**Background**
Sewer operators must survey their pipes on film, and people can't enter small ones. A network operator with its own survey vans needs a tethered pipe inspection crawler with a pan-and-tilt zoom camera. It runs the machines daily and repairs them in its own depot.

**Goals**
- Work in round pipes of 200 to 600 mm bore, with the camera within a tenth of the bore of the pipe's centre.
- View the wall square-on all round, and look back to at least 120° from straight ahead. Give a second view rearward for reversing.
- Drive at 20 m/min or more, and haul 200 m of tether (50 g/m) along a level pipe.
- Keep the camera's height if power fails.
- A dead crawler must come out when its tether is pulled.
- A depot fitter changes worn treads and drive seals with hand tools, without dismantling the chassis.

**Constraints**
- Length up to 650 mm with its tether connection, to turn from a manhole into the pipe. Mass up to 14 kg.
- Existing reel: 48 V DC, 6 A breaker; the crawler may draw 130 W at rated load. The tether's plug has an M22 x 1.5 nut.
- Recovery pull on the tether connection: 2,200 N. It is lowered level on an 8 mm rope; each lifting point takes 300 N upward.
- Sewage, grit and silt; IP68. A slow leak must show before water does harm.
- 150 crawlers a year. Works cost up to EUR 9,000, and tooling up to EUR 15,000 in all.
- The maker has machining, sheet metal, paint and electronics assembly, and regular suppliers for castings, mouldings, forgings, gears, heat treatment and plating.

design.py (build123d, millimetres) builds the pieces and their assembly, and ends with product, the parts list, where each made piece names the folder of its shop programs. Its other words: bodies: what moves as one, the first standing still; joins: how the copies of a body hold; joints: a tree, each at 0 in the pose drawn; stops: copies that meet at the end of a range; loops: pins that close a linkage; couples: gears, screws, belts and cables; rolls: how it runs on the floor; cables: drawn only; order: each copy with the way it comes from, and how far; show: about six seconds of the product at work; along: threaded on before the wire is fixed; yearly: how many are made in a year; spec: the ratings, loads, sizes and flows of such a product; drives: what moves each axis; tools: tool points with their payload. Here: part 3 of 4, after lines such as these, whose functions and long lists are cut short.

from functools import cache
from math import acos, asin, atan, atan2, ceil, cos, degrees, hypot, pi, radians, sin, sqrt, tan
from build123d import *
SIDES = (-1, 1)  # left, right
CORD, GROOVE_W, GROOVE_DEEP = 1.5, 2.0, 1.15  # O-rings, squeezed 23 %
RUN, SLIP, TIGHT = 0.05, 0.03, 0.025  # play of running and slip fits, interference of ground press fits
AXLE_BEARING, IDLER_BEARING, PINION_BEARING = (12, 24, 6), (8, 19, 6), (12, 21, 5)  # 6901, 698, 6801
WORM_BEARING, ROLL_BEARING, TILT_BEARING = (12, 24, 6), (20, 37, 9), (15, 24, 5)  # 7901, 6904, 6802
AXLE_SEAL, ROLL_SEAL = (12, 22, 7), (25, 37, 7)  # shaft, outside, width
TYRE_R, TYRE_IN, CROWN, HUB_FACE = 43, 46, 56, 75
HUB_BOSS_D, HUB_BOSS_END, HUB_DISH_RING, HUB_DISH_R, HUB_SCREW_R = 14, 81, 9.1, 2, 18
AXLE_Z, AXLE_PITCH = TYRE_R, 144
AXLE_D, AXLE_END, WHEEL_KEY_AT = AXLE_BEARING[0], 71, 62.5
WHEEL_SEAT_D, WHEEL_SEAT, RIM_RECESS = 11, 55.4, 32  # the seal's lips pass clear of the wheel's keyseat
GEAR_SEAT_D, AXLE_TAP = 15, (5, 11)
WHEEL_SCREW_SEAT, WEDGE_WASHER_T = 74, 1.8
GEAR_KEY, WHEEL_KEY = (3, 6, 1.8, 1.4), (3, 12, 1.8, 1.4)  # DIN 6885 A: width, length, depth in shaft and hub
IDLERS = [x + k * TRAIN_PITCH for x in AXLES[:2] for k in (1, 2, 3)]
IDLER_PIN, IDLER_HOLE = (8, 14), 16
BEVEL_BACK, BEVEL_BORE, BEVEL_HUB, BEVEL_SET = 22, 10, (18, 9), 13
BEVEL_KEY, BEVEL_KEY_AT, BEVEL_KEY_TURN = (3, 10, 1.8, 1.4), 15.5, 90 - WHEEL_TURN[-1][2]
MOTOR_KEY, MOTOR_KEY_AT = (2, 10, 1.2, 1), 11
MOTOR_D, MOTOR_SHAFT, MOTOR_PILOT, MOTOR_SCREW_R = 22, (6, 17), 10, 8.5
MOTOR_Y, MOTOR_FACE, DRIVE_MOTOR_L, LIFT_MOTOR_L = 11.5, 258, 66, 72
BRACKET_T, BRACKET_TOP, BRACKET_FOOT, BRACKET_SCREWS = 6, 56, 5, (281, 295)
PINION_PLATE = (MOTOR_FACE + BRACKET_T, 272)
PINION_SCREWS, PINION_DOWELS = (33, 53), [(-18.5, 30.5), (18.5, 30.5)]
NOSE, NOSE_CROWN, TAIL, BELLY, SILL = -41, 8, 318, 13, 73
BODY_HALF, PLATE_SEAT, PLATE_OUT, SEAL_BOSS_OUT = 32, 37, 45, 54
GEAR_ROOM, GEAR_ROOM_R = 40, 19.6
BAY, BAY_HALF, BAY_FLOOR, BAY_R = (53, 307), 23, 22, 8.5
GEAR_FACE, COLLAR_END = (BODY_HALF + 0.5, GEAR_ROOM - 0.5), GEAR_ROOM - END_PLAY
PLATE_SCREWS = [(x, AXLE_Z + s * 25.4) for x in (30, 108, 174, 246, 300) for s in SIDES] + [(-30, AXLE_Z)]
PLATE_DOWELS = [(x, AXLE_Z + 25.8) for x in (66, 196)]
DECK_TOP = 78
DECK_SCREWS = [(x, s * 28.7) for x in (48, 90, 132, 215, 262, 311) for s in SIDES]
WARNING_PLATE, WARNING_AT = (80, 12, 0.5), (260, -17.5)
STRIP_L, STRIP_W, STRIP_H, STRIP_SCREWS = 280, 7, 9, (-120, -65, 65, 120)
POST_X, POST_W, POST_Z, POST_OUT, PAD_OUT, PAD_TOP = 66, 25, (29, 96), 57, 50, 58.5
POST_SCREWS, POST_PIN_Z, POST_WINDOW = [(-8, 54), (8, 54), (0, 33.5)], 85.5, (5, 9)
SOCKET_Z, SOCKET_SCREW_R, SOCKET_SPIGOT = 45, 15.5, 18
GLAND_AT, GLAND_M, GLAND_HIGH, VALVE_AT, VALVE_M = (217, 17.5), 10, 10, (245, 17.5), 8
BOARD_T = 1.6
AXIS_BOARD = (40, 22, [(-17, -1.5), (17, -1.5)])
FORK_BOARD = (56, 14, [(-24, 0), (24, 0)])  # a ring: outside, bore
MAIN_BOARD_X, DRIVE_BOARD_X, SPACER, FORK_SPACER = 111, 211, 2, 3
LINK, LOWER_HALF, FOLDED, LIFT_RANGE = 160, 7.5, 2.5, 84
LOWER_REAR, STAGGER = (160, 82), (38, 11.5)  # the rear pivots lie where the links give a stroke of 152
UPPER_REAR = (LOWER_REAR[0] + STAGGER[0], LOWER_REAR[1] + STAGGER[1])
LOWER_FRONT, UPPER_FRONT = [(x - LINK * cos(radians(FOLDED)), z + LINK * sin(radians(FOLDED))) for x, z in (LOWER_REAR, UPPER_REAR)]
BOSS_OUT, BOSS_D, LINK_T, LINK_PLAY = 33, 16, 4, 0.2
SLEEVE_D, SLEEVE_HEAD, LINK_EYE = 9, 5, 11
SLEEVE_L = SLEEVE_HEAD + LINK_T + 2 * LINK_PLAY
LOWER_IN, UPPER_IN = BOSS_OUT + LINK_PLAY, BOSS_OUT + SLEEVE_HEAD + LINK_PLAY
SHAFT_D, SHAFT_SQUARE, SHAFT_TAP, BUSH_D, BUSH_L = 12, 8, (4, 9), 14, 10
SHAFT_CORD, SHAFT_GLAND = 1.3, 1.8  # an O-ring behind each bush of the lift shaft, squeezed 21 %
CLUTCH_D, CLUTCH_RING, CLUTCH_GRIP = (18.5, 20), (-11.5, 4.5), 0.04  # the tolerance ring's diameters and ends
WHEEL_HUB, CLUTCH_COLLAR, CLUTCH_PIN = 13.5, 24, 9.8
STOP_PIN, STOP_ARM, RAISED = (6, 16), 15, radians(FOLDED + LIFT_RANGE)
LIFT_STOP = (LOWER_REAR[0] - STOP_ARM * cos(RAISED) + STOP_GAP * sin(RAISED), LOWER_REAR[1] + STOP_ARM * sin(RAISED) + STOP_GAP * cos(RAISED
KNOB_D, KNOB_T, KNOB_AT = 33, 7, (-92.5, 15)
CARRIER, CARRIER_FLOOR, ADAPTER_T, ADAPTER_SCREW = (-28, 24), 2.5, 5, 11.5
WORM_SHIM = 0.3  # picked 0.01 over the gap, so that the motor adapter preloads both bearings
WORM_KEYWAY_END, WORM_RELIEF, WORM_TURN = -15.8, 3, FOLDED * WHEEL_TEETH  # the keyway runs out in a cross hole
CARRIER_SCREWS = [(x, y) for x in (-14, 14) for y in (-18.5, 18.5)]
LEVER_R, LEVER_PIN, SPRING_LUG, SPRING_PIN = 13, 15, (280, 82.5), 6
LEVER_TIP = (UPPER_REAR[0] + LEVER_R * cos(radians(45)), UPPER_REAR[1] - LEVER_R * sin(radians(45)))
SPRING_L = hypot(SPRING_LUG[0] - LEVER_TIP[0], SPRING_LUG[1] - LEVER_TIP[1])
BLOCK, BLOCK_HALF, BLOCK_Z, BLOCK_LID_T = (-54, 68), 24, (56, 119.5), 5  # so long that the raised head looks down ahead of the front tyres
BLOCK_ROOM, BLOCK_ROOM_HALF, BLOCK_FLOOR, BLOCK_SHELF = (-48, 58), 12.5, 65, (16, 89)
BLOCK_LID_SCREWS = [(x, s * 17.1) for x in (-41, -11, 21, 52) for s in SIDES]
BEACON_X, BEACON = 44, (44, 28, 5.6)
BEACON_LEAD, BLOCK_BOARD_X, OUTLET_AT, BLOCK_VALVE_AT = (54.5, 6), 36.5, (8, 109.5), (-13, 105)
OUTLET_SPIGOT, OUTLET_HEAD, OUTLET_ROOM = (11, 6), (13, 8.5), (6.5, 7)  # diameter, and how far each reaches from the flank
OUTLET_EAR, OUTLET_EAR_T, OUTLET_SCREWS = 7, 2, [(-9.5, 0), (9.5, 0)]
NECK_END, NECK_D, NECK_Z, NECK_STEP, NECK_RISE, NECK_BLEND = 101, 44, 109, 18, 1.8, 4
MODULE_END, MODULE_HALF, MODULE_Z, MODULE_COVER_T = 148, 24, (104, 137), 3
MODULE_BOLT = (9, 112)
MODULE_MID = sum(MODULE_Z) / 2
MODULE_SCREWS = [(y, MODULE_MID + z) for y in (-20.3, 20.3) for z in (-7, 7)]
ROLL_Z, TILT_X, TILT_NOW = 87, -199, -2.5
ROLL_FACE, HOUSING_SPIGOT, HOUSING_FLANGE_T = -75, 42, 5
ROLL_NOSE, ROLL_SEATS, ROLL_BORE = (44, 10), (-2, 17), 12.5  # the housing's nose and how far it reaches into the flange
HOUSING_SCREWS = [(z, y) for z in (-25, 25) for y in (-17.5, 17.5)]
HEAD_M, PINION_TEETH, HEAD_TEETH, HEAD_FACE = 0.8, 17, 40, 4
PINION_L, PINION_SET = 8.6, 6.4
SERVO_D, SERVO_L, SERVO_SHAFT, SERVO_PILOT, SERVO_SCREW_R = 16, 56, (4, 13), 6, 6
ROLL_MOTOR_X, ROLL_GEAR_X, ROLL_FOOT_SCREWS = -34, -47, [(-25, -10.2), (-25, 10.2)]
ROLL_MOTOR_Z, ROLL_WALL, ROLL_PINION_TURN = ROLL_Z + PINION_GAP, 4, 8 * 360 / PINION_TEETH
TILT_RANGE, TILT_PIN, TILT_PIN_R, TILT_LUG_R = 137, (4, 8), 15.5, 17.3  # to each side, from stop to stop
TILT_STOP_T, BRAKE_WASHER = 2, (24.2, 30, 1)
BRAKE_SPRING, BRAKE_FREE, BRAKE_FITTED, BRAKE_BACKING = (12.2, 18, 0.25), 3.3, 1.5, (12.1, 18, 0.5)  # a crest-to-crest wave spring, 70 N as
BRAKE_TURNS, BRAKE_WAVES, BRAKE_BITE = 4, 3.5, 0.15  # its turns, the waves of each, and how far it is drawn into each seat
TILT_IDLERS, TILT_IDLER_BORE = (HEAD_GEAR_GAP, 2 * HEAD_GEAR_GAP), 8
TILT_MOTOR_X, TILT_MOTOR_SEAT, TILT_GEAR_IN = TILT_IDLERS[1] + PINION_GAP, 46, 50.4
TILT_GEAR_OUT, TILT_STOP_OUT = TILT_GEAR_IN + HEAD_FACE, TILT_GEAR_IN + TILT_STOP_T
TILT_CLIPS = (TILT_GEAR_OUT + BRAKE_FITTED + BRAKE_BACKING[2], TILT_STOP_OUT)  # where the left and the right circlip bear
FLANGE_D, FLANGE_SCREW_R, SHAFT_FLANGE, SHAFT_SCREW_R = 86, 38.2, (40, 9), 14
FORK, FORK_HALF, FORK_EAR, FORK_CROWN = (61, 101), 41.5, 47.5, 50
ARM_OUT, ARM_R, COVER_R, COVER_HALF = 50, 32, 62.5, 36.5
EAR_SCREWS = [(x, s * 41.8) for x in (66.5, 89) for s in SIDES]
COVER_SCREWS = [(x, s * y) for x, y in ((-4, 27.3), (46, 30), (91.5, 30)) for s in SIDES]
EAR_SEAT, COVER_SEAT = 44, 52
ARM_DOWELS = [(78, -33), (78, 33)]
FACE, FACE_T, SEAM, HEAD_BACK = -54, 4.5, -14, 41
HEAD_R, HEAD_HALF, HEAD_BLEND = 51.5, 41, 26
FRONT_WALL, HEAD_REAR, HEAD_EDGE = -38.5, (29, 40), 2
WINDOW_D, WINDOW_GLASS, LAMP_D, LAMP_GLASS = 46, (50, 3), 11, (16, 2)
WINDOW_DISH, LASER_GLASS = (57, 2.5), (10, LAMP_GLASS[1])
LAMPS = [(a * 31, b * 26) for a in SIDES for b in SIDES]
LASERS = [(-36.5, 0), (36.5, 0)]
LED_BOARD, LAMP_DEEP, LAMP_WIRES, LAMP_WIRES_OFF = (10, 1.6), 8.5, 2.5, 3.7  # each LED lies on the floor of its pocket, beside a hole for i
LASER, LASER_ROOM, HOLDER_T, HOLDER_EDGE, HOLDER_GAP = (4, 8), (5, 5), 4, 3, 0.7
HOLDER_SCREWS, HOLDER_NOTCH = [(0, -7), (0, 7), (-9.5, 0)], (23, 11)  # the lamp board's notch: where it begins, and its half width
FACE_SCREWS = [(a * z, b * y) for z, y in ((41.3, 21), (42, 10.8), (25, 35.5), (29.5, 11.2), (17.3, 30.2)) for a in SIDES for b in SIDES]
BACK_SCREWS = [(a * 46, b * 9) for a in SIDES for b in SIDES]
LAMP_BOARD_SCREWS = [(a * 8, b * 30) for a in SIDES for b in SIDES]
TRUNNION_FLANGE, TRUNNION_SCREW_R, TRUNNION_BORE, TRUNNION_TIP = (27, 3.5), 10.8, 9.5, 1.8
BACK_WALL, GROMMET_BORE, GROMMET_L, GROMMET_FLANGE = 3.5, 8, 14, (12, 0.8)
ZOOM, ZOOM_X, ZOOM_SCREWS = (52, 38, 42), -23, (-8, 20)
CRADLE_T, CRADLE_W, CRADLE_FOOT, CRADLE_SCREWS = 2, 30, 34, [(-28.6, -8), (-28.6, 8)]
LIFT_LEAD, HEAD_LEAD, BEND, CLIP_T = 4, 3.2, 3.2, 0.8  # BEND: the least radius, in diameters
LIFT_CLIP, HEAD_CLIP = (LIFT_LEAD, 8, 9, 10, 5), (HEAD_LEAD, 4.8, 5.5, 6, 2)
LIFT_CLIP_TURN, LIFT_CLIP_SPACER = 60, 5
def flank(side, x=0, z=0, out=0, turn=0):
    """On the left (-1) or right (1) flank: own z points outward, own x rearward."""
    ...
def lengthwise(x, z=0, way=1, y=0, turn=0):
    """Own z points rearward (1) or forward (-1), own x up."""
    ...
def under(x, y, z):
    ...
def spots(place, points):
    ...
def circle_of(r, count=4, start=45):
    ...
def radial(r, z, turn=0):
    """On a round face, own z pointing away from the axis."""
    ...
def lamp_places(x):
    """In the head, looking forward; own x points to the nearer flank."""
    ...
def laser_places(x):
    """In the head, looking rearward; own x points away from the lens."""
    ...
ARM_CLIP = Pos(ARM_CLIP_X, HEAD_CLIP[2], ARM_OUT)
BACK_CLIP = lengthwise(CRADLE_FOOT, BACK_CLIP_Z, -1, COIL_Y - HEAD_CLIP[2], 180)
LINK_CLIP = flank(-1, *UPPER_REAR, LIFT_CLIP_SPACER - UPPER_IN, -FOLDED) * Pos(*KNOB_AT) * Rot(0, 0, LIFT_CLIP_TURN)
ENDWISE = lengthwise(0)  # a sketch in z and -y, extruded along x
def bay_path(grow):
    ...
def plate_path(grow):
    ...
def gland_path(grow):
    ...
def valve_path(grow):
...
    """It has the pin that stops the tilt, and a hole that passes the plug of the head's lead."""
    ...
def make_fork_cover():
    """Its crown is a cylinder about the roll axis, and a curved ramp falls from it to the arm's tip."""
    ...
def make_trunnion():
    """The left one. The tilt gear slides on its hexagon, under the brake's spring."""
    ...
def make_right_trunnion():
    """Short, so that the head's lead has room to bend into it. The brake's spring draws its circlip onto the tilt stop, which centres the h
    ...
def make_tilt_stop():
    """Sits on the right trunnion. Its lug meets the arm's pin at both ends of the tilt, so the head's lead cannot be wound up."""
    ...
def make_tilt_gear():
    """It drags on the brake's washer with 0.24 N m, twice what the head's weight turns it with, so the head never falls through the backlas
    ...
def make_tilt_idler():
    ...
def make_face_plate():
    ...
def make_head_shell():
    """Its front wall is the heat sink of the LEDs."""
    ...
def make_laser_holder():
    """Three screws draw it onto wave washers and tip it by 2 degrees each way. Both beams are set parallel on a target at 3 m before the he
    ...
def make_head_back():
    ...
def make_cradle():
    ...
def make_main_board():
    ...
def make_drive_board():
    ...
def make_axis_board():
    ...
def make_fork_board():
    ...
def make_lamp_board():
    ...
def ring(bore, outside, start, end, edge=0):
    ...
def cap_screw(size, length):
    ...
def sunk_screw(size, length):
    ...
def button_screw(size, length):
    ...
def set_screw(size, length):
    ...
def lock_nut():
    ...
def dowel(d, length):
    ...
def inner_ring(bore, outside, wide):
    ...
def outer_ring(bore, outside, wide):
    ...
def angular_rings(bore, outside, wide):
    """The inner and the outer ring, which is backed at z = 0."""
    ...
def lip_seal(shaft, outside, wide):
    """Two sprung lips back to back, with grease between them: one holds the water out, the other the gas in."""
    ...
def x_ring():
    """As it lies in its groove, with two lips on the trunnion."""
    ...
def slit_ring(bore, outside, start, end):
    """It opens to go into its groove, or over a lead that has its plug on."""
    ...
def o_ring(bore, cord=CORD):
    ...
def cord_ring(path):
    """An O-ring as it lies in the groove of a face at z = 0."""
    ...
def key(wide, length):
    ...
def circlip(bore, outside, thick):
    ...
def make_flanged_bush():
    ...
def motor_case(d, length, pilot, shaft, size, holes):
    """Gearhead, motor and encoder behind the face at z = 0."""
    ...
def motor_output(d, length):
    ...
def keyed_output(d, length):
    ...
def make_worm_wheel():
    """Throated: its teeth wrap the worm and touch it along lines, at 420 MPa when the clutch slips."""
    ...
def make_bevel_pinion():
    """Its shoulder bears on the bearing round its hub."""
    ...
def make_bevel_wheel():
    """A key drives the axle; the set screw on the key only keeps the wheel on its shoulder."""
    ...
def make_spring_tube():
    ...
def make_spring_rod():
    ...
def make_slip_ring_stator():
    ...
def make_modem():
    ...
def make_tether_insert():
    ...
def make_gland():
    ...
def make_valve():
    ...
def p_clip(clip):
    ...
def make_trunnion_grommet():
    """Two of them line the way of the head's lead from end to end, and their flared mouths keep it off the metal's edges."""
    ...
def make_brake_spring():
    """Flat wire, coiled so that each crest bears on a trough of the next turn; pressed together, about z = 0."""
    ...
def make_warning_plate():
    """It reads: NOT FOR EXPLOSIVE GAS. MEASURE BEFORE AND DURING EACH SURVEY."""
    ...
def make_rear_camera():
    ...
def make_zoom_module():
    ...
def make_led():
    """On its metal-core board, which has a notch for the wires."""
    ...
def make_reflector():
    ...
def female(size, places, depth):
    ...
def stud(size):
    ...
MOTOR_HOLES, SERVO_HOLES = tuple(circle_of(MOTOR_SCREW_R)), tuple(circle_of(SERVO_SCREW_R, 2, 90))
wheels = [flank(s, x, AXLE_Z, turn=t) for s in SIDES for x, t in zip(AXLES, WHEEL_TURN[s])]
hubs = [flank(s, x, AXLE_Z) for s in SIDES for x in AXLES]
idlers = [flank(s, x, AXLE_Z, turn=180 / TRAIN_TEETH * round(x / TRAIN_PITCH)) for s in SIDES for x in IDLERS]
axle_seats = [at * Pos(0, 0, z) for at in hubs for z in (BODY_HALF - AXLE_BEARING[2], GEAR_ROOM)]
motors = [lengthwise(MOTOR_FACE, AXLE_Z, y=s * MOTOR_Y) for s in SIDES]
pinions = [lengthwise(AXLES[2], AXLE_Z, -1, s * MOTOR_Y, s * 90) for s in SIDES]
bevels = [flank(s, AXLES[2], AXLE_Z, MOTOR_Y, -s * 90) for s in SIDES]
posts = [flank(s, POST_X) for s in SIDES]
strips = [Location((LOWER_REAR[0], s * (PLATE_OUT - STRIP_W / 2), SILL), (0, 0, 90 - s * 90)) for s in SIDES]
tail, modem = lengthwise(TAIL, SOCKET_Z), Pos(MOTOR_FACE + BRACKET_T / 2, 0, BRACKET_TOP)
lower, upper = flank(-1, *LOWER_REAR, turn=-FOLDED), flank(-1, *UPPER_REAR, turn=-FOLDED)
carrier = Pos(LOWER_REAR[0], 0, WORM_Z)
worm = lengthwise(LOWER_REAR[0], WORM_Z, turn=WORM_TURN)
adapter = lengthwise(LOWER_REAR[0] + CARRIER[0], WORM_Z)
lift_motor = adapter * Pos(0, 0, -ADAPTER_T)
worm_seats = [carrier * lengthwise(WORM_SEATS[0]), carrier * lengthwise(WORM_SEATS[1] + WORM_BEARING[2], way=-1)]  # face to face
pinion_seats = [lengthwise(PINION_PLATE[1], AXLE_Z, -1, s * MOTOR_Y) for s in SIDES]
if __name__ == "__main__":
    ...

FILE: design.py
    spring = Location(Plane((SPRING_LUG[0], 0, SPRING_LUG[1]), x_dir=(SPRING_LUG[1] - LEVER_TIP[1], 0, LEVER_TIP[0] - SPRING_LUG[0]), z_dir=(LEVER_TIP[0] - SPRING_LUG[0], 0, LEVER_TIP[1] - SPRING_LUG[1])))
    knob_x, _, knob_z = (upper * Pos(*KNOB_AT)).position
    knobs = [flank(s, knob_x, knob_z, UPPER_IN + LINK_T) for s in SIDES]
    gland, outlet = Pos(*GLAND_AT, DECK_TOP), flank(1, *OUTLET_AT, BLOCK_HALF)
    valves = [Pos(*VALVE_AT, DECK_TOP), flank(1, *BLOCK_VALVE_AT, BLOCK_HALF)]
    shaft_ends = [flank(s, *at, out + LINK_T) for at, out in ((LOWER_REAR, LOWER_IN), (UPPER_REAR, UPPER_IN)) for s in SIDES]
    block_lid, beacon = Pos(0, 0, BLOCK_Z[1]), Pos(BEACON_X, 0, BLOCK_Z[1] + BLOCK_LID_T)
    neck_bolts = lengthwise(NECK_END, MODULE_BOLT[1])
    roll = lengthwise(ROLL_FACE, ROLL_Z)
    roll_seats = [roll * Pos(0, 0, z) for z in ROLL_SEATS]
    slip_ring = lengthwise(ROLL_MOTOR_X, ROLL_Z)
    fork = Pos(TILT_X, 0, ROLL_Z)
    arms = [fork * flank(s) for s in SIDES]
    flange = fork * ENDWISE
    pinion_turn = TILT_NOW * HEAD_TEETH / PINION_TEETH
    servos = [lengthwise(ROLL_MOTOR_X, ROLL_MOTOR_Z, -1), arms[0] * Pos(TILT_MOTOR_X, 0, TILT_MOTOR_SEAT)]
    head_pinions = [lengthwise(ROLL_GEAR_X, ROLL_MOTOR_Z, turn=ROLL_PINION_TURN), arms[0] * Location((TILT_MOTOR_X, 0, TILT_GEAR_IN), (0, 0, pinion_turn))]
    axis_board, fork_board = Pos(BLOCK_BOARD_X, 0, BLOCK_SHELF[1] + SPACER), flange * under(0, 0, FORK[1] - FORK_SPACER)
    head = fork * Rot(0, TILT_NOW, 0)
    trunnions = [head * flank(s) for s in SIDES]
    glazing = head * lengthwise(FACE + FACE_T, way=-1)
    lamp_board = head * lengthwise(FRONT_WALL + SPACER)
    lamps = [head * at for at in lamp_places(FACE + FACE_T + LAMP_DEEP)]
    holders = [head * at for at in laser_places(FRONT_WALL + HOLDER_GAP)]
    lead_clips = [arms[1] * ARM_CLIP, head * BACK_CLIP]
    axle, drive_axle, axle_gear, idler, rim, hub_disc, tyre = make_axle(), make_drive_axle(), make_axle_gear(), make_idler(), make_rim(), make_hub_disc(), make_tyre()
    bevel_wheel, bevel_pinion, post, strip, bush = make_bevel_wheel(), make_bevel_pinion(), make_post(), make_strip(), make_flanged_bush()
    lower_link, upper_link, knob, pivot_sleeve, pinion = make_lower_link(), make_upper_link(), make_knob(), make_pivot_sleeve(), make_pinion()
    fork_cover, grommet, tilt_idler, valve = make_fork_cover(), make_trunnion_grommet(), make_tilt_idler(), make_valve()
    led, reflector, laser_holder = make_led(), make_reflector(), make_laser_holder()

    assembly = Compound(children=[
        Location() * make_chassis(),  # Chassis-1
        Location() * make_left_side_plate(),  # Left side plate-1
        Location() * make_right_side_plate(),  # Right side plate-1
        *[flank(-s, 0, AXLE_Z, -BODY_HALF) * cord_ring(plate_path) for s in SIDES],  # Side plate seal
        *[flank(s, x, z, BODY_HALF - 4) * dowel(4, 8) for s in SIDES for x, z in PLATE_DOWELS],  # Side plate dowel
        *[flank(s, x, z, PLATE_SEAT) * cap_screw(3, 10) for s in SIDES for x, z in PLATE_SCREWS],  # Side plate screw
        *[at * outer_ring(*AXLE_BEARING) for at in axle_seats],  # Axle bearing outer
        *[at * inner_ring(*AXLE_BEARING) for at in axle_seats],  # Axle bearing inner
        *[at * Pos(0, 0, SEAL_BOSS_OUT - AXLE_SEAL[2]) * lip_seal(*AXLE_SEAL) for at in hubs],  # Axle seal
        *[wheels[k] * axle for k in (0, 1, 3, 4)],  # Axle
        *[wheels[k] * drive_axle for k in (2, 5)],  # Drive axle
        *[at * radial(GEAR_SEAT_D / 2 - GEAR_KEY[2], (BODY_HALF + GEAR_ROOM) / 2) * key(*GEAR_KEY[:2]) for at in wheels],  # Gear key
        *[at * axle_gear for at in wheels],  # Axle gear
        *[at * Pos(0, 0, BODY_HALF - 6.2) * dowel(*IDLER_PIN) for at in idlers],  # Idler pin
        *[at * idler for at in idlers],  # Idler
        *[at * ring(8.1, 11, BODY_HALF, GEAR_FACE[0]) for at in idlers],  # Idler shim
        *[at * Pos(0, 0, GEAR_FACE[0]) * outer_ring(*IDLER_BEARING) for at in idlers],  # Idler bearing outer
        *[at * Pos(0, 0, GEAR_FACE[0]) * inner_ring(*IDLER_BEARING) for at in idlers],  # Idler bearing inner
        *[at * radial(WHEEL_SEAT_D / 2 - WHEEL_KEY[2], WHEEL_KEY_AT) * key(*WHEEL_KEY[:2]) for at in wheels],  # Wheel key
        *[at * rim for at in wheels],  # Rim
        *[at * tyre for at in wheels],  # Tyre
        *[at * hub_disc for at in wheels],  # Hub disc
        *[at * Pos(x, y, HUB_FACE - 4.2) * cap_screw(4, 10) for at in wheels for x, y in circle_of(HUB_SCREW_R, start=0)],  # Hub screw
        *[at * Pos(0, 0, WHEEL_SCREW_SEAT) * ring(5.4, 9, 0, WEDGE_WASHER_T) for at in wheels],  # Wheel washer
        *[at * Pos(0, 0, WHEEL_SCREW_SEAT + WEDGE_WASHER_T) * cap_screw(5, 12) for at in wheels],  # Wheel screw
        *[at * bevel_wheel for at in bevels],  # Bevel wheel

        *[at * radial(BEVEL_BORE / 2 - BEVEL_KEY[2], BEVEL_KEY_AT - MOTOR_Y) * key(*BEVEL_KEY[:2]) for at in bevels],  # Bevel key
        *[at * radial(BEVEL_BORE / 2 - BEVEL_KEY[2] + BEVEL_KEY[0] + 3, BEVEL_SET - MOTOR_Y) * set_screw(3, 3) for at in bevels],  # Bevel wheel screw
        Location() * make_motor_bracket(),  # Motor bracket-1
        *[Pos(x, 0, BAY_FLOOR + BRACKET_FOOT) * cap_screw(3, 10) for x in BRACKET_SCREWS],  # Motor bracket screw
        *[at * motor_case(MOTOR_D, DRIVE_MOTOR_L, MOTOR_PILOT, MOTOR_SHAFT[0], 2.5, MOTOR_HOLES) for at in motors],  # Drive motor
        *[at * Rot(0, 0, -s * 90) * keyed_output(*MOTOR_SHAFT) for s, at in zip(SIDES, motors)],  # Drive motor shaft
        *[at * Pos(x, y, BRACKET_T) * sunk_screw(2.5, 10) for at in motors for x, y in MOTOR_HOLES],  # Drive motor screw
        *[at * bevel_pinion for at in pinions],  # Bevel pinion
        *[at * radial(MOTOR_SHAFT[0] / 2 - MOTOR_KEY[2], MOTOR_KEY_AT, -s * 90) * key(*MOTOR_KEY[:2]) for s, at in zip(SIDES, motors)],  # Motor key
        Location() * make_pinion_plate(),  # Pinion plate-1
        *[at * outer_ring(*PINION_BEARING) for at in pinion_seats],  # Pinion bearing outer
        *[at * inner_ring(*PINION_BEARING) for at in pinion_seats],  # Pinion bearing inner
        *[lengthwise(PINION_PLATE[0] - 5, z, y=y) * dowel(3, 10) for y, z in PINION_DOWELS],  # Pinion plate dowel
        *[lengthwise(PINION_PLATE[1], z) * cap_screw(3, 16) for z in PINION_SCREWS],  # Pinion plate screw
        modem * make_modem(),  # Tether modem-1
        *[modem * Pos(0, s * MOTOR_Y, BOARD_T) * cap_screw(2.5, 6) for s in SIDES],  # Modem screw
        Pos(MAIN_BOARD_X, 0, BAY_FLOOR + SPACER) * make_main_board(),  # Main board-1
        Pos(DRIVE_BOARD_X, 0, BAY_FLOOR + SPACER) * make_drive_board(),  # Drive board-1
        axis_board * make_axis_board(),  # Axis board-1
        *[Pos(x, y, BAY_FLOOR + SPACER) * ring(2.7, 5, -SPACER, 0) for x, y in board_posts()],  # Board spacer
        *[at * ring(2.7, 5, -SPACER, 0) for at in spots(axis_board, AXIS_BOARD[2])],  # Board spacer
        *[Pos(x, y, BAY_FLOOR + SPACER + BOARD_T) * cap_screw(2.5, 8) for x, y in board_posts()],  # Board screw
        *[axis_board * Pos(x, y, BOARD_T) * cap_screw(2.5, 8) for x, y in AXIS_BOARD[2]],  # Board screw
        tail * make_tether_socket(),  # Tether socket-1
        tail * Pos(0, 0, -3) * o_ring(SOCKET_SPIGOT - RUN - 2 * GROOVE_DEEP),  # Socket seal-1
        tail * make_tether_insert(),  # Tether insert-1
        *[tail * Pos(x, y, 4) * cap_screw(4, 10) for x, y in circle_of(SOCKET_SCREW_R)],  # Socket screw
        Pos(0, 0, SILL) * cord_ring(bay_path),  # Deck seal-1
        Location() * make_deck(),  # Deck-1
        *[Pos(x, y, DECK_TOP) * button_screw(3, 10) for x, y in DECK_SCREWS],  # Deck screw
        gland * make_gland(),  # Cable gland-1
        gland * under(0, 0, 0) * cord_ring(gland_path),  # Gland seal-1
        *[at * valve for at in valves],  # Fill valve
        *[at * under(0, 0, 0) * cord_ring(valve_path) for at in valves],  # Valve seal
        Pos(*WARNING_AT, DECK_TOP) * make_warning_plate(),  # Warning plate-1
        *[at * strip for at in strips],  # Strip
        *[at * Pos(x, 0, STRIP_H - 4) * cap_screw(2.5, 10) for at in strips for x in STRIP_SCREWS],  # Strip screw
        *[at * Rot(0, 0, 90 + s * 90) * post for s, at in zip(SIDES, posts)],  # Post
        *[flank(s, POST_X + x, z, POST_OUT - 4) * cap_screw(3, 8) for s in SIDES for x, z in POST_SCREWS],  # Post screw
        *[flank(s, POST_X, POST_PIN_Z, POST_OUT) * button_screw(5, 12) for s in SIDES],  # Rope screw
        # Lift
        *[flank(s, *at, BODY_HALF) * bush for at in (LOWER_REAR, UPPER_REAR) for s in SIDES],  # Shaft bush
        lower * make_lift_shaft(),  # Lift shaft-1
        *[flank(s, *LOWER_REAR, BODY_HALF - BUSH_L - SHAFT_GLAND / 2) * o_ring(11.7, SHAFT_CORD) for s in SIDES],  # Lift shaft seal
        lower * make_worm_wheel(),  # Worm wheel-1
        lower * make_clutch_hub(),  # Clutch hub-1
        lower * slit_ring(CLUTCH_D[0] - CLUTCH_GRIP, CLUTCH_D[1] + CLUTCH_GRIP, CLUTCH_RING[0] + 0.1, CLUTCH_RING[1] - 0.1),  # Slip clutch-1
        lower * radial(-CLUTCH_COLLAR / 2, CLUTCH_PIN, 90) * dowel(4, CLUTCH_COLLAR),  # Clutch pin-1
        *[flank(s, *LIFT_STOP, LOWER_IN + LINK_T - STOP_PIN[1]) * dowel(*STOP_PIN) for s in SIDES],  # Lift stop pin
        upper * make_upper_shaft(),  # Upper shaft-1
        upper * make_spring_lever(),  # Spring lever-1
        upper * radial(-9, LEVER_PIN, 90) * dowel(4, 18),  # Cross pin-1
        carrier * make_worm_carrier(),  # Worm carrier-1
        *[carrier * under(x, y, -15) * cap_screw(3, 35) for x, y in CARRIER_SCREWS],  # Carrier screw
        *[at * angular_rings(*WORM_BEARING)[1] for at in worm_seats],  # Worm bearing outer
        *[at * angular_rings(*WORM_BEARING)[0] for at in worm_seats],  # Worm bearing inner
        worm * make_worm(),  # Worm-1
        adapter * ring(17, WORM_BEARING[1] - 0.1, 0, WORM_SHIM),  # Worm shim-1
        adapter * make_motor_adapter(),  # Motor adapter-1
        *[lift_motor * under(x, y, 0) * cap_screw(3, 10) for x, y in circle_of(ADAPTER_SCREW * sqrt(2))],  # Adapter screw
        lift_motor * Rot(0, 0, 45) * motor_case(MOTOR_D, LIFT_MOTOR_L, MOTOR_PILOT, MOTOR_SHAFT[0], 2.5, MOTOR_HOLES),  # Lift motor-1
        lift_motor * Rot(0, 0, WORM_TURN) * keyed_output(*MOTOR_SHAFT),  # Lift motor shaft-1
        lift_motor * radial(MOTOR_SHAFT[0] / 2 - MOTOR_KEY[2], MOTOR_KEY_AT, WORM_TURN) * key(*MOTOR_KEY[:2]),  # Motor key-3
        *[adapter * Pos(x, y, -3) * cap_screw(2.5, 6) for x, y in circle_of(MOTOR_SCREW_R, start=0)],  # Lift motor screw
        spring * make_spring_tube(),  # Gas spring tube-1
        spring * make_spring_rod(),  # Gas spring rod-1
        *[flank(-1, *at, -8) * dowel(SPRING_PIN, 16) for at in (SPRING_LUG, LEVER_TIP)],  # Spring pin
        *[lower * Pos(0, 0, z) * lower_link for z in (LOWER_IN, -LOWER_IN - LINK_T)],  # Lower link
        *[upper * Pos(0, 0, z) * upper_link for z in (UPPER_IN, -UPPER_IN - LINK_T)],  # Upper link
        *[flank(s, *at, out) * ring(SLEEVE_D, LINK_EYE, 0, LINK_T) for at, out in ((LOWER_FRONT, LOWER_IN), (UPPER_FRONT, UPPER_IN)) for s in SIDES],  # Link bush
        *[at * ring(4.3, 12, 0, 1) for at in shaft_ends],  # Shaft washer
        *[at * Pos(0, 0, 1) * button_screw(4, 8) for at in shaft_ends],  # Shaft screw
        *[flank(s, *LOWER_FRONT, BOSS_OUT) * pivot_sleeve for s in SIDES],  # Pivot sleeve
        *[flank(-s, *UPPER_FRONT, -BOSS_OUT - SLEEVE_L) * pivot_sleeve for s in SIDES],  # Pivot sleeve
        *[flank(s, *UPPER_FRONT, BOSS_OUT + SLEEVE_L) * ring(6.4, 14, 0, 1.2) for s in SIDES],  # Pivot washer
        *[flank(s, *at, BOSS_OUT + SLEEVE_L + washer) * button_screw(6, 20) for at, washer in ((LOWER_FRONT, 0), (UPPER_FRONT, 1.2)) for s in SIDES],  # Pivot screw
        *[at * knob for at in knobs],  # Knob
        knobs[0] * Pos(0, 0, 2) * button_screw(5, 14),  # Knob screw-1
        knobs[1] * Pos(0, 0, 2) * button_screw(5, 18),  # Long knob screw-1
        LINK_CLIP * ring(5.3, 10, -LIFT_CLIP_SPACER, 0),  # Clip spacer-1
        LINK_CLIP * p_clip(LIFT_CLIP),  # Cable clip-1
        *[at * lock_nut() for at in (flank(1, knob_x, knob_z, -UPPER_IN), LINK_CLIP * Pos(0, 0, CLIP_T))],  # Knob nut
        # Lift block and rear module
        Location() * make_lift_block(),  # Lift block-1
        block_lid * cord_ring(block_path),  # Block seal-1
        block_lid * make_block_lid(),  # Block lid-1
        *[block_lid * Pos(x, y, BLOCK_LID_T) * sunk_screw(2.5, 10) for x, y in BLOCK_LID_SCREWS],  # Block lid screw
        block_lid * Pos(BEACON_LEAD[0], 0) * slit_ring(1.6, BEACON_LEAD[1] + 0.15, 0, BLOCK_LID_T),  # Lid grommet-1
        beacon * make_beacon_cover(),  # Beacon cover-1
        beacon * lengthwise(-16.5, 2.2) * ring(0, 4, 0, 25),  # Beacon coil-1
        outlet * make_cable_outlet(),  # Cable outlet-1
        outlet * Pos(0, 0, -OUTLET_SPIGOT[1] / 2) * o_ring(OUTLET_SPIGOT[0] - RUN - 2 * GROOVE_DEEP),  # Outlet seal-1
        *[outlet * Pos(x, y, OUTLET_EAR_T) * cap_screw(2.5, 6) for x, y in OUTLET_SCREWS],  # Outlet screw
        lengthwise(BLOCK[1], NECK_Z) * make_module_neck(),  # Module neck-1
        *[at * cord_ring(neck_path) for at in (lengthwise(BLOCK[1], MODULE_BOLT[1], -1), neck_bolts)],  # Neck seal
        Location() * make_module_housing(),  # Module housing-1
        neck_bolts * slit_ring(4, 7.2, 0, 5),  # Module grommet-1
        *[neck_bolts * Pos(0, s * MODULE_BOLT[0], 5) * cap_screw(3, 45) for s in SIDES],  # Module bolt
        lengthwise(MODULE_END, MODULE_MID) * cord_ring(module_path),  # Module seal-1
        Location() * make_module_cover(),  # Module cover-1
        lengthwise(MODULE_END, MODULE_MID) * make_rear_camera(),  # Rear camera-1
        *[lengthwise(MODULE_END + MODULE_COVER_T, z, y=y) * sunk_screw(2.5, 8) for y, z in MODULE_SCREWS],  # Module screw
        # Roll
        Location() * make_roll_bracket(),  # Roll bracket-1
        *[Pos(x, y, BLOCK_FLOOR + 5) * cap_screw(2, 10) for x, y in ROLL_FOOT_SCREWS],  # Roll bracket screw
        *[at * motor_case(SERVO_D, SERVO_L, SERVO_PILOT, SERVO_SHAFT[0], 2, SERVO_HOLES) for at in servos],  # Head motor
        *[at * Rot(0, 0, turn) * motor_output(*SERVO_SHAFT) for at, turn in zip(servos, (-ROLL_PINION_TURN, pinion_turn))],  # Head motor shaft
        *[at * Pos(x, y, 4) * sunk_screw(2, 8) for at in servos for x, y in SERVO_HOLES],  # Head motor screw
        *[at * pinion for at in head_pinions],  # Pinion
        *[at * radial(4.5, PINION_SET) * set_screw(2.5, 3) for at in head_pinions],  # Pinion screw
        slip_ring * make_slip_ring_stator(),  # Slip ring stator-1
        slip_ring * ring(0, 5, -11, 10, 0.4),  # Slip ring rotor-1
        *[slip_ring * Pos(x, y, 2) * cap_screw(2, 6) for x, y in circle_of(9, 2, 90)],  # Slip ring screw
        roll * make_roll_housing(),  # Roll housing-1
        roll * Pos(0, 0, BLOCK[0] - ROLL_FACE + 2.5) * o_ring(HOUSING_SPIGOT - RUN - 2 * GROOVE_DEEP),  # Housing seal-1
        *[lengthwise(BLOCK[0] - HOUSING_FLANGE_T, ROLL_Z, -1) * Pos(*at) * cap_screw(3, 10) for at in HOUSING_SCREWS],  # Housing screw
        *[at * outer_ring(*ROLL_BEARING) for at in roll_seats],  # Roll bearing outer
        *[at * inner_ring(*ROLL_BEARING) for at in roll_seats],  # Roll bearing inner
        roll * Pos(0, 0, 0.6 - ROLL_NOSE[1]) * lip_seal(*ROLL_SEAL),  # Roll seal-1
        roll * make_roll_shaft(),  # Roll shaft-1
        roll * Pos(0, 0, -ROLL_NOSE[1] - SHAFT_FLANGE[1] / 2) * o_ring(SHAFT_FLANGE[0] - RUN - 2 * GROOVE_DEEP),  # Roll shaft seal-1
        roll * make_roll_gear(),  # Roll gear-1
        roll * Pos(0, 0, 32.55) * circlip(16.2, 21, 1),  # Roll circlip-1
        roll * slit_ring(4.8, ROLL_BORE + 0.2, 30, 35),  # Slip ring coupling-1
        flange * make_roll_flange(),  # Roll flange-1
        *[flange * under(x, y, FORK[1]) * sunk_screw(3, 8) for x, y in circle_of(SHAFT_SCREW_R)],  # Roll shaft screw
        *[at * ring(2.7, 5, -FORK_SPACER, 0) for at in spots(fork_board, FORK_BOARD[2])],  # Fork spacer
        fork_board * make_fork_board(),  # Fork board-1
        *[fork_board * Pos(x, y, BOARD_T) * cap_screw(2.5, 10) for x, y in FORK_BOARD[2]],  # Fork board screw
        *[flange * Pos(x, y, ROLL_FACE - TILT_X - 13) * cap_screw(3, 16) for x, y in circle_of(FLANGE_SCREW_R)],  # Flange screw
        # Fork
        fork * make_fork_base(),  # Fork base-1
        fork * lengthwise(FORK[1]) * cord_ring(flange_path),  # Flange seal-1
        *[at * Pos(TILT_MOTOR_X, 0, FORK_HALF) * cord_ring(port_path) for at in arms],  # Arm seal
        *[at * Pos(x, y, FORK_HALF - 4) * dowel(4, 8) for at in arms for x, y in ARM_DOWELS],  # Arm dowel
        arms[0] * make_fork_arm(),  # Fork arm-1
        arms[1] * make_right_fork_arm(),  # Right fork arm-1
        arms[1] * Pos(-TILT_PIN_R, 0, ARM_OUT - TILT_PIN[1] / 2) * dowel(*TILT_PIN),  # Tilt stop pin-1
        *[at * x_ring() for at in arms],  # Trunnion seal
        *[at * Pos(x, y, EAR_SEAT) * cap_screw(3, 10) for at in arms for x, y in EAR_SCREWS],  # Arm screw
        *[at * Pos(0, 0, ARM_OUT - TILT_BEARING[2]) * outer_ring(*TILT_BEARING) for at in arms],  # Tilt bearing outer
        *[at * Pos(0, 0, ARM_OUT - TILT_BEARING[2]) * inner_ring(*TILT_BEARING) for at in arms],  # Tilt bearing inner
        *[arms[0] * Pos(x, 0, ARM_OUT - 4.7) * dowel(5, 10) for x in TILT_IDLERS],  # Tilt idler pin
        *[arms[0] * Location((x, 0, 0), (0, 0, turn)) * tilt_idler for x, turn in zip(TILT_IDLERS, (180 / HEAD_TEETH + TILT_NOW, -TILT_NOW))],  # Tilt idler
        *[arms[0] * Pos(x, 0, ARM_OUT + 0.25) * ring(5 + SLIP, TILT_IDLER_BORE, 0, 5) for x in TILT_IDLERS],  # Tilt idler bush
        arms[0] * Pos(0, 0, TILT_GEAR_IN) * ring(*BRAKE_WASHER[:2], -BRAKE_WASHER[2], 0),  # Brake washer-1
        *[at * Pos(0, 0, ARM_OUT) * cord_ring(cover_path) for at in arms],  # Cover seal
        *[at * fork_cover for at in arms],  # Fork cover
        *[at * Pos(x, y, COVER_SEAT) * cap_screw(3, 8) for at in arms for x, y in COVER_SCREWS],  # Cover screw
        # Head
        trunnions[0] * make_trunnion(),  # Trunnion-1
        trunnions[1] * make_right_trunnion(),  # Right trunnion-1
        *[at * Pos(0, 0, HEAD_HALF - TRUNNION_FLANGE[1]) * cord_ring(trunnion_path) for at in trunnions],  # Trunnion face seal
        *[at * Pos(x, y, HEAD_HALF) * sunk_screw(2, 8) for at in trunnions for x, y in circle_of(TRUNNION_SCREW_R)],  # Trunnion screw
        *[trunnions[1] * at * grommet for at in (under(0, 0, HEAD_REAR[0] - BACK_WALL), Pos(0, 0, TILT_CLIPS[1] + TRUNNION_TIP))],  # Trunnion grommet
        *[at * p_clip(HEAD_CLIP) for at in lead_clips],  # Lead clip
        *[at * Pos(0, 0, CLIP_T) * cap_screw(2, 4) for at in lead_clips],  # Lead clip screw
        trunnions[0] * make_tilt_gear(),  # Tilt gear-1
        trunnions[0] * Pos(0, 0, TILT_GEAR_OUT + BRAKE_FITTED / 2) * make_brake_spring(),  # Brake spring-1
        trunnions[0] * Pos(0, 0, TILT_CLIPS[0]) * ring(*BRAKE_BACKING[:2], -BRAKE_BACKING[2], 0),  # Backing washer-1
        trunnions[1] * make_tilt_stop(),  # Tilt stop-1
        *[at * Pos(0, 0, z) * circlip(11.5, 16, 1) for at, z in zip(trunnions, TILT_CLIPS)],  # Tilt circlip
        head * make_head_back(),  # Head back-1
        head * make_cradle(),  # Cradle-1
        head * make_zoom_module(),  # Zoom module-1
        *[head * under(x, 0, -ZOOM[2] / 2 - CRADLE_T) * cap_screw(2.5, 5) for x in ZOOM_SCREWS],  # Cradle screw
        *[at * cap_screw(2.5, 5) for at in spots(head * lengthwise(CRADLE_FOOT - CRADLE_T, way=-1), CRADLE_SCREWS)],  # Cradle screw
        head * make_head_shell(),  # Head shell-1
        head * lengthwise(SEAM) * cord_ring(head_path),  # Head seal-1
        *[at * cap_screw(3, 10) for at in spots(head * lengthwise(SEAM + 4.5), BACK_SCREWS)],  # Head screw
        lamp_board * make_lamp_board(),  # Lamp board-1
        *[at * ring(2.7, 5, -SPACER, 0) for at in spots(lamp_board, LAMP_BOARD_SCREWS)],  # Board spacer
        *[lamp_board * Pos(x, y, BOARD_T) * cap_screw(2.5, 8) for x, y in LAMP_BOARD_SCREWS],  # Lamp board screw
        *[at * led for at in lamps],  # LED
        *[at * Pos(0, 0, LED_BOARD[1]) * reflector for at in lamps],  # Reflector
        *[glazing * Pos(x, y, CORD / 2 - GROOVE_DEEP - LAMP_GLASS[1]) * o_ring(10.5) for x, y in LAMPS],  # Lamp seal
        *[at * ring(0, LAMP_GLASS[0], -LAMP_GLASS[1], 0) for at in spots(glazing, LAMPS)],  # Lamp glass
        *[at * laser_holder for at in holders],  # Laser holder
        *[at * under(0, 0, HOLDER_T - LASER[1]) * ring(0, LASER[0], -LASER[1], 0) for at in holders],  # Laser
        *[at * Pos(x, y, -HOLDER_GAP) * ring(2.2, 5, 0, 0.5) for at in holders for x, y in HOLDER_SCREWS],  # Laser washer
        *[at * Pos(x, y, HOLDER_T) * cap_screw(2, 8) for at in holders for x, y in HOLDER_SCREWS],  # Laser screw
        *[glazing * Pos(x, y, CORD / 2 - GROOVE_DEEP - LASER_GLASS[1]) * o_ring(4) for x, y in LASERS],  # Laser seal
        *[at * ring(0, LASER_GLASS[0], -LASER_GLASS[1], 0) for at in spots(glazing, LASERS)],  # Laser glass
        glazing * Pos(0, 0, -WINDOW_GLASS[1]) * cord_ring(window_path),  # Window seal-1
        glazing * ring(0, WINDOW_GLASS[0], -WINDOW_GLASS[1], 0),  # Window-1
        head * make_face_plate(),  # Face plate-1
        *[glazing * Pos(x, y, FACE_T - 0.2) * sunk_screw(2, 8) for x, y in FACE_SCREWS],  # Face screw
    ])


# ---------------------------------------------------------------- the product

def copies(name, first, last=None):
    """Copies first to last of a piece; with one number."""
    first, last = (1, first) if last is None else (first, last)
    return [f"{name}-{k}" for k in range(first, last + 1)]


def nth(name, k, each):
    """The k-th set, from 0, of a piece that comes in sets."""
    return copies(name, k * each + 1, (k + 1) * each)


def made(name, material, finish, **more):
    return {name: {"folder": name.lower().replace(" ", "_"), "material": material, "finish": finish, **more}}


def bought(what, *names, **more):
    return {name: {"bought": what, **more} for name in names}


def put(what, way, travel, **more):
    return {"put": [what] if isinstance(what, str) else list(what), "from": list(way), "travel": travel, **more}


def first(what):
    return {"put": [what] if isinstance(what, str) else list(what)}


def group(name, *steps):
    return {"group": name, "steps": list(steps)}


def hinge(name, on, x, z, axis, y=0, moves=None, **more):
    return {"name": name, "type": "hinge", "on": on, "moves": moves or name, "at": [x, y, z], "axis": list(axis), **more}


def meshes(follows, drive, ratio, *between):
    return {"follows": follows, "drive": drive, "ratio": ratio, "between": list(between)}


ALU, STAINLESS, HARD_STAINLESS, GEAR_STEEL = "aluminium 6061-T6", "stainless steel 303", "stainless steel 420", "case-hardening steel 16MnCr5"
SATIN, BLACK, STEEL = "aluminium", "#1c1c1c anodised aluminium", "stainless steel"
RUBBER = {"material": "rubber NBR", "finish": "black rubber"}
UP, DOWN, REAR, FRONT, LEFT, RIGHT = (0, 0, 1), (0, 0, -1), (1, 0, 0), (-1, 0, 0), (0, -1, 0), (0, 1, 0)
OUT, IN, HAND = (LEFT, RIGHT), (RIGHT, LEFT), ("left", "right")
AHEAD = (-cos(radians(TILT_NOW)), 0, sin(radians(TILT_NOW)))
BEHIND, HEAD_DOWN = tuple(-v for v in AHEAD), (-AHEAD[2], 0, AHEAD[0])
PIN_WAY = (sin(radians(FOLDED)), 0, cos(radians(FOLDED)))
SPRING_WAY = [(LEVER_TIP[0] - SPRING_LUG[0]) / SPRING_L, 0, (LEVER_TIP[1] - SPRING_LUG[1]) / SPRING_L]
TILT_SET, ROLL_SET = radians(TILT_NOW * HEAD_TEETH / PINION_TEETH), radians(ROLL_PINION_TURN)
WHEELS = [f"{hand} {place} wheel" for hand in HAND for place in ("front", "middle", "rear")]
AXLE_OF = ["Axle-1", "Axle-2", "Drive axle-1", "Axle-3", "Axle-4", "Drive axle-2"]
IDLER_OF = [f"{hand} idler {k + 1}" for hand in HAND for k in range(len(IDLERS))]

pieces = {
    **made("Chassis", ALU, SATIN), **made("Left side plate", ALU, SATIN), **made("Right side plate", ALU, SATIN), **made("Deck", ALU, SATIN),
    **made("Strip", ALU, BLACK), **made("Post", ALU, SATIN), **made("Motor bracket", ALU, SATIN), **made("Pinion plate", ALU, SATIN), **made("Tether socket", STAINLESS, STEEL),
    **made("Axle", HARD_STAINLESS, STEEL), **made("Drive axle", HARD_STAINLESS, STEEL), **made("Axle gear", GEAR_STEEL, "steel"), **made("Idler", GEAR_STEEL, "steel"),
    **made("Rim", ALU, SATIN), **made("Hub disc", ALU, SATIN), **made("Tyre", "rubber NBR", "black rubber"),
    **made("Lower link", "stainless steel 304", STEEL), **made("Upper link", "stainless steel 304", STEEL), **made("Knob", "acetal (POM)", "#333333 plastic"), **made("Pivot sleeve", STAINLESS, STEEL),
    **made("Lift shaft", STAINLESS, STEEL), **made("Upper shaft", STAINLESS, STEEL), **made("Spring lever", ALU, BLACK),
    **made("Worm", "alloy steel 42CrMo4", "steel"), **made("Clutch hub", STAINLESS, STEEL), **made("Worm carrier", ALU, SATIN), **made("Motor adapter", ALU, SATIN),
    **made("Lift block", ALU, SATIN), **made("Block lid", ALU, SATIN), **made("Beacon cover", "ABS", "black plastic"), **made("Cable outlet", STAINLESS, STEEL),
    **made("Module neck", ALU, BLACK), **made("Module housing", ALU, "#9a9493 paint"), **made("Module cover", ALU, "#9a9493 paint"),

    **made("Roll housing", ALU, SATIN), **made("Roll shaft", HARD_STAINLESS, STEEL), **made("Roll gear", "phosphor bronze", "bronze"), **made("Pinion", "alloy steel 42CrMo4", "steel"),
    **made("Roll bracket", ALU, SATIN), **made("Roll flange", ALU, SATIN),
    **made("Fork base", ALU, SATIN), **made("Fork arm", ALU, BLACK), **made("Right fork arm", ALU, BLACK), **made("Fork cover", ALU, "#222220 paint"),
    **made("Trunnion", HARD_STAINLESS, STEEL), **made("Right trunnion", HARD_STAINLESS, STEEL), **made("Tilt stop", STAINLESS, STEEL),
    **made("Tilt gear", "phosphor bronze", "bronze"), **made("Tilt idler", "alloy steel 42CrMo4", "blackened steel"),
    **made("Face plate", ALU, SATIN), **made("Head shell", ALU, SATIN), **made("Head back", ALU, BLACK), **made("Cradle", "aluminium 5052-H32", SATIN), **made("Laser holder", ALU, SATIN),
    **made("Main board", "FR4", "green"), **made("Drive board", "FR4", "green"), **made("Axis board", "FR4", "green"), **made("Fork board", "FR4", "green"), **made("Lamp board", "FR4", "green"),
    # Motors, sensors and other units
    **bought("brushless gear motor 22 mm, 48 V 30 W, planetary 44:1, keyed shaft, Hall encoder", "Drive motor", grams=140, material="steel", finish="blackened steel", threads=female(2.5, spots(Location(), MOTOR_HOLES), 5)),
    **bought("brushless gear motor 22 mm, 48 V 30 W, planetary 44:1, keyed shaft, Hall encoder", "Drive motor shaft", material="steel", finish="steel"),
    **bought("DC gear motor 22 mm, 12 V 15 W, planetary 104:1, keyed shaft, encoder", "Lift motor", grams=150, material="steel", finish="blackened steel", threads=female(2.5, spots(Location(), MOTOR_HOLES), 5)),
    **bought("DC gear motor 22 mm, 12 V 15 W, planetary 104:1, keyed shaft, encoder", "Lift motor shaft", material="steel", finish="steel"),
    **bought("DC gear motor 16 mm, 12 V 3 W, planetary 256:1, slip clutch, encoder", "Head motor", grams=55, material="steel", finish="steel", threads=female(2, spots(Location(), SERVO_HOLES), 5)),
    **bought("DC gear motor 16 mm, 12 V 3 W, planetary 256:1, slip clutch, encoder", "Head motor shaft", material="steel", finish="steel"),
    **bought("bevel gear, module 1, 15 teeth, hardened, bore 6 with keyway", "Bevel pinion", material="steel", finish="steel"),
    **bought("bevel gear, module 1, 30 teeth, hardened, bore 10 with keyway", "Bevel wheel", material="steel", finish="steel", threads=female(3, [radial(BEVEL_HUB[0] / 2, BEVEL_SET - MOTOR_Y)], 2.6)),
    **bought("throated worm wheel, module 1.5, 20 teeth, for an 18 mm worm, bore 20", "Worm wheel", material="phosphor bronze", finish="bronze"),
    **bought("tolerance ring 18.5 x 20 x 16, slips at 12 N m", "Slip clutch", grams=2, flexible=True, material="spring steel", finish="steel"),
    **bought("stainless gas spring 6/15, stroke 20, 91 between eyes, 350 N", "Gas spring tube", grams=40, material="stainless steel 316", finish="black paint"),
    **bought("stainless gas spring 6/15, stroke 20, 91 between eyes, 350 N", "Gas spring rod", grams=15, material="stainless steel 316", finish=STEEL),
    **bought("capsule slip ring 12.5 mm, 8 ways, 2 A", "Slip ring stator", "Slip ring rotor", material="PC", finish="black plastic"),
    **bought("slit rubber bush 5 x 12.5 x 5", "Slip ring coupling", **RUBBER),
    **{f"{name} grommet": {"bought": f"slit rubber grommet sleeve {size}", **RUBBER} for name, size in (("Lid", "1.6 x 6 x 5"), ("Module", "4 x 7 x 5"))},
    **bought("slit nylon cable bushing 8 x 9.5 x 14, flanged", "Trunnion grommet", material="PA6", finish="black plastic"),
    **bought("two-wire Ethernet modem with video encoder, 12 V 3 W", "Tether modem", grams=20, material="FR4", finish="green"),
    **bought("sealed 6-pin connector insert, 60 V 5 A", "Tether insert", grams=6, material="PBT-GF30", finish="black plastic"),
    **bought("zoom camera module 10x, 1080p, serial control (VISCA), 12 V 3 W", "Zoom module", grams=130, material="PC", finish="black plastic", threads=female(2.5, [under(x, 0, -ZOOM[2] / 2) for x in ZOOM_SCREWS], 4)),
    **bought("sealed rear camera with LED ring, 12 V 1 W", "Rear camera", grams=14, material="PC", finish="black plastic"),
    **bought("beacon coil 512 Hz on a ferrite rod, 12 V 0.3 W", "Beacon coil", grams=3, material="copper", finish="copper"),
    **bought("measuring laser module 4 x 8, 3.3 V 1 mW", "Laser", grams=1, material="brass", finish="brass"),
    **bought("white power LED 3 V 2.5 W on a metal-core board of 10 mm, with wires", "LED", material=ALU, finish="white paint"),
    **bought("LED reflector 10 mm", "Reflector", material="PC", finish="chrome"),
    **bought("sapphire window 50 x 3", "Window", material="glass", finish="clear"), **bought("sapphire window 16 x 2", "Lamp glass", material="glass", finish="clear"),
    **bought("sapphire window 10 x 2", "Laser glass", material="glass", finish="clear"),
    **bought("feed-through M10x1 with O-ring collar, IP68, moulded on the lead", "Cable gland", material="stainless steel 316", finish=STEEL, threads=stud(GLAND_M)),
    **bought("rubber-lined P-clip 4 mm, M5", "Cable clip", material="stainless steel 304", finish=STEEL), **bought("P-clip 3.2 mm, M2", "Lead clip", material="PA6", finish="black plastic"),
    **bought("gas fill valve M8x1 with O-ring collar and cap", "Fill valve", material="stainless steel 316", finish=STEEL, threads=stud(VALVE_M)),
    # Bearings, bushes and seals
    **bought("BEARING 6901", "Axle bearing outer", "Axle bearing inner"), **bought("BEARING 698", "Idler bearing outer", "Idler bearing inner"),
    **bought("BEARING 6801", "Pinion bearing outer", "Pinion bearing inner"), **bought("BEARING 6802", "Tilt bearing outer", "Tilt bearing inner"),
    **bought("angular-contact ball bearing 7901, 12 x 24 x 6", "Worm bearing outer", "Worm bearing inner", material="bearing steel 100Cr6", finish="steel"),
    **bought("ball bearing 6904, 20 x 37 x 9", "Roll bearing outer", "Roll bearing inner", material="bearing steel 100Cr6", finish="steel"),  # C0 3.7 kN: they bear 350 N at the face
    **bought("shim washer 8 x 11 x 0.5", "Idler shim", material="steel", finish="steel"), **bought("shim DIN 988 17 x 24, 0.3 as picked", "Worm shim", material="steel", finish="steel"),
    **bought("polymer thrust washer 24 x 30 x 1", "Brake washer", material="acetal (POM)", finish="#333333 plastic"), **bought("shim DIN 988 12 x 18 x 0.5", "Backing washer", material="steel", finish="steel"),
    **bought(f"crest-to-crest wave spring 12.2 x 18 x 0.25, {BRAKE_TURNS} turns of {BRAKE_WAVES} waves, free height {BRAKE_FREE}, 39 N/mm", "Brake spring", flexible=True, material="spring steel", finish="blackened steel"),
    **bought("sintered bronze bush 5 x 8 x 5", "Tilt idler bush", material="sintered bronze", finish="bronze"),
    **bought("flanged polymer bush 12 x 14 x 11", "Shaft bush", material="acetal (POM)", finish="#333333 plastic"),
    **bought("polymer bush 9 x 11 x 4", "Link bush", material="acetal (POM)", finish="#333333 plastic"),
    **bought("radial shaft seal DC, two opposed lips, 12 x 22 x 7 NBR", "Axle seal", **RUBBER), **bought("radial shaft seal DC, two opposed lips, 25 x 37 x 7 NBR", "Roll seal", **RUBBER),
    **bought("X-ring NBR 15.6 x 1.78", "Trunnion seal", **RUBBER),
    **{name: {"bought": f"O-ring NBR {round(path(0).face().outer_wire().length / pi - CORD)} x 1.5", **RUBBER} for name, path in (
        ("Side plate seal", plate_path), ("Deck seal", bay_path), ("Block seal", block_path), ("Neck seal", neck_path), ("Module seal", module_path), ("Flange seal", flange_path),
        ("Arm seal", port_path), ("Cover seal", cover_path), ("Trunnion face seal", trunnion_path), ("Head seal", head_path), ("Window seal", window_path),
        ("Gland seal", gland_path), ("Valve seal", valve_path))},
    **{name: {"bought": f"O-ring NBR {bore} x 1.5", **RUBBER} for name, bore in (
        ("Socket seal", 15.5), ("Housing seal", 39.5), ("Roll shaft seal", 37.5), ("Lamp seal", 10.5), ("Laser seal", 4), ("Outlet seal", 8.5))},
    **bought("O-ring NBR 11.7 x 1.3", "Lift shaft seal", **RUBBER),
    # Fasteners: stainless, but for the set screws, pins, keys and circlips that lie behind seals
    **bought("ISO4762 M2x4", "Lead clip screw", finish=STEEL), **bought("ISO4762 M2x8", "Laser screw", finish=STEEL), **bought("DIN137 M2", "Laser washer", finish=STEEL),
    **bought("ISO4762 M2x6", "Slip ring screw", finish=STEEL), **bought("ISO4762 M2x10", "Roll bracket screw", finish=STEEL), **bought("ISO4762 M2.5x5", "Cradle screw", finish=STEEL),
    **bought("ISO4762 M2.5x6", "Modem screw", "Lift motor screw", "Outlet screw", finish=STEEL), **bought("ISO4762 M2.5x8", "Board screw", "Lamp board screw", finish=STEEL),
    **bought("ISO4762 M2.5x10", "Strip screw", "Fork board screw", finish=STEEL), **bought("ISO4762 M3x8", "Post screw", "Cover screw", finish=STEEL),
    **bought("ISO4762 M3x10", "Side plate screw", "Motor bracket screw", "Adapter screw", "Housing screw", "Arm screw", "Head screw", finish=STEEL),
    **bought("ISO4762 M3x16", "Flange screw", "Pinion plate screw", finish=STEEL), **bought("ISO4762 M3x35", "Carrier screw", finish=STEEL), **bought("ISO4762 M3x45", "Module bolt", finish=STEEL),
    **bought("ISO4762 M4x10", "Hub screw", "Socket screw", finish=STEEL), **bought("ISO4762 M5x12", "Wheel screw", finish=STEEL),
    **bought("ISO10642 M2x8", "Head motor screw", "Trunnion screw", "Face screw", finish=STEEL), **bought("ISO10642 M2.5x8", "Module screw", finish=STEEL),
    **bought("ISO10642 M2.5x10", "Drive motor screw", "Block lid screw", finish=STEEL), **bought("ISO10642 M3x8", "Roll shaft screw", finish=STEEL),
    **bought("ISO7380 M3x10", "Deck screw", finish=STEEL), **bought("ISO7380 M4x8", "Shaft screw", finish=STEEL), **bought("ISO7380 M5x14", "Knob screw", finish=STEEL),
    **bought("ISO7380 M5x12", "Rope screw", finish=STEEL), **bought("ISO7380 M5x18", "Long knob screw", finish=STEEL), **bought("ISO7380 M6x20", "Pivot screw", finish=STEEL),
    **bought("ISO4026 M2.5x3", "Pinion screw"), **bought("ISO4026 M3x3", "Bevel wheel screw"),
    **bought("pin 6 x 16 with one knurled end", "Spring pin", material=STAINLESS, finish=STEEL), **bought("grooved pin ISO 8740 4 x 18", "Cross pin", material=STAINLESS, finish=STEEL),
    **bought("grooved pin ISO 8740 4 x 24", "Clutch pin", material=STAINLESS, finish=STEEL),
    **bought("ISO2338 4x8", "Side plate dowel", "Arm dowel", "Tilt stop pin", finish=STEEL), **bought("ISO2338 6x16", "Lift stop pin", finish=STEEL),
    **bought("ISO2338 3x10", "Pinion plate dowel"), **bought("ISO2338 5x10", "Tilt idler pin"), **bought("ISO2338 8x14", "Idler pin"),
    **bought("parallel key DIN 6885 A 3x3x6", "Gear key", material="steel", finish="steel"), **bought("parallel key DIN 6885 A 3x3x12", "Wheel key", material="stainless steel 316", finish=STEEL),
    **bought("parallel key DIN 6885 A 3x3x10", "Bevel key", material="steel", finish="steel"), **bought("parallel key DIN 6885 A 2x2x10", "Motor key", material="steel", finish="steel"),
    **bought("circlip DIN 471 17x1", "Roll circlip", flexible=True, material="spring steel", finish="blackened steel"), **bought("circlip DIN 471 12x1", "Tilt circlip", flexible=True, material="spring steel", finish="blackened steel"),
    **bought("wedge-lock washer pair M5, 5.4 x 9 x 1.8", "Wheel washer", material="stainless steel 316", finish=STEEL), **bought("ISO7040 M5", "Knob nut", finish=STEEL),
    **bought("washer ISO 7093 M4", "Shaft washer", material="stainless steel 304", finish=STEEL), **bought("washer 6.4 x 14 x 1.2", "Pivot washer", material="stainless steel 304", finish=STEEL),
    **bought("nylon spacer 2.7 x 5 x 2", "Board spacer", material="PA6", finish="white plastic"), **bought("nylon spacer 2.7 x 5 x 3", "Fork spacer", material="PA6", finish="white plastic"),
    **bought("spacer 5.3 x 10 x 5", "Clip spacer", material=STAINLESS, finish=STEEL),
    **bought("warning plate 80 x 12 x 0.5, engraved: not for explosive gas", "Warning plate", material="stainless steel 304", finish="#f2c200 paint"),
}

bodies = {
    "chassis": ["Chassis-1"],
    **{wheel: [AXLE_OF[k], *[f"{n}-{k + 1}" for n in ("Gear key", "Axle gear", "Wheel key", "Rim", "Tyre", "Hub disc", "Wheel washer", "Wheel screw")], *nth("Hub screw", k, 4), *nth("Axle bearing inner", k, 2),
               *[f"{n}-{k // 3 + 1}" for n in ("Bevel wheel", "Bevel key", "Bevel wheel screw") if k % 3 == 2]] for k, wheel in enumerate(WHEELS)},
    **{idler: [f"Idler-{k + 1}", f"Idler bearing outer-{k + 1}"] for k, idler in enumerate(IDLER_OF)},
    **{f"{hand} motor": [f"{n}-{k + 1}" for n in ("Drive motor shaft", "Motor key", "Bevel pinion", "Pinion bearing inner")] for k, hand in enumerate(HAND)},
    "worm": ["Worm-1", "Motor key-3", "Lift motor shaft-1", *copies("Worm bearing inner", 2)],
    "lower links": ["Lift shaft-1", "Worm wheel-1", "Clutch hub-1", "Clutch pin-1", "Slip clutch-1", *[c for n in ("Lower link", "Link bush", "Shaft washer", "Shaft screw") for c in copies(n, 2)]],
    "upper links": ["Upper shaft-1", "Spring lever-1", "Cross pin-1", "Spring pin-2", "Cable clip-1", "Clip spacer-1", "Knob screw-1", "Long knob screw-1",
                    *[c for n in ("Upper link", "Knob", "Knob nut") for c in copies(n, 2)], *[c for n in ("Link bush", "Shaft washer", "Shaft screw") for c in copies(n, 3, 4)]],
    "gas spring": ["Gas spring tube-1"],
    "gas spring rod": ["Gas spring rod-1"],
    "block": [*[f"{n}-1" for n in ("Lift block", "Block seal", "Block lid", "Beacon cover", "Beacon coil", "Cable outlet", "Module neck", "Module housing", "Module seal", "Module cover", "Rear camera",
                                   "Roll bracket", "Head motor", "Slip ring stator", "Roll housing", "Housing seal", "Roll seal", "Axis board", "Lid grommet", "Module grommet", "Outlet seal")], "Fill valve-2", "Valve seal-2",
              *[c for n in ("Pivot washer", "Neck seal", "Module bolt", "Roll bracket screw", "Head motor screw", "Slip ring screw", "Roll bearing outer", "Outlet screw") for c in copies(n, 2)],
              *[c for n in ("Pivot sleeve", "Pivot screw", "Module screw", "Housing screw") for c in copies(n, 4)], *copies("Block lid screw", 8), *copies("Board spacer", 11, 12), *copies("Board screw", 11, 12)],
    "roll pinion": ["Head motor shaft-1", "Pinion-1", "Pinion screw-1"],
    "fork": [*[f"{n}-1" for n in ("Fork base", "Flange seal", "Roll flange", "Roll shaft", "Roll shaft seal", "Roll gear", "Roll circlip", "Slip ring coupling", "Slip ring rotor", "Fork board",
                                  "Fork arm", "Right fork arm", "Tilt stop pin", "Brake washer", "Lead clip", "Lead clip screw")], "Head motor-2",
             *[c for n in ("Roll bearing inner", "Fork spacer", "Fork board screw", "Arm seal", "Trunnion seal", "Tilt bearing outer", "Tilt idler pin", "Cover seal", "Fork cover") for c in copies(n, 2)],
             *[c for n in ("Roll shaft screw", "Flange screw", "Arm dowel") for c in copies(n, 4)], *copies("Head motor screw", 3, 4), *copies("Arm screw", 8), *copies("Cover screw", 12)],
    "tilt pinion": ["Head motor shaft-2", "Pinion-2", "Pinion screw-2"],
    **{f"tilt idler {k}": [f"Tilt idler-{k}", f"Tilt idler bush-{k}"] for k in (1, 2)},
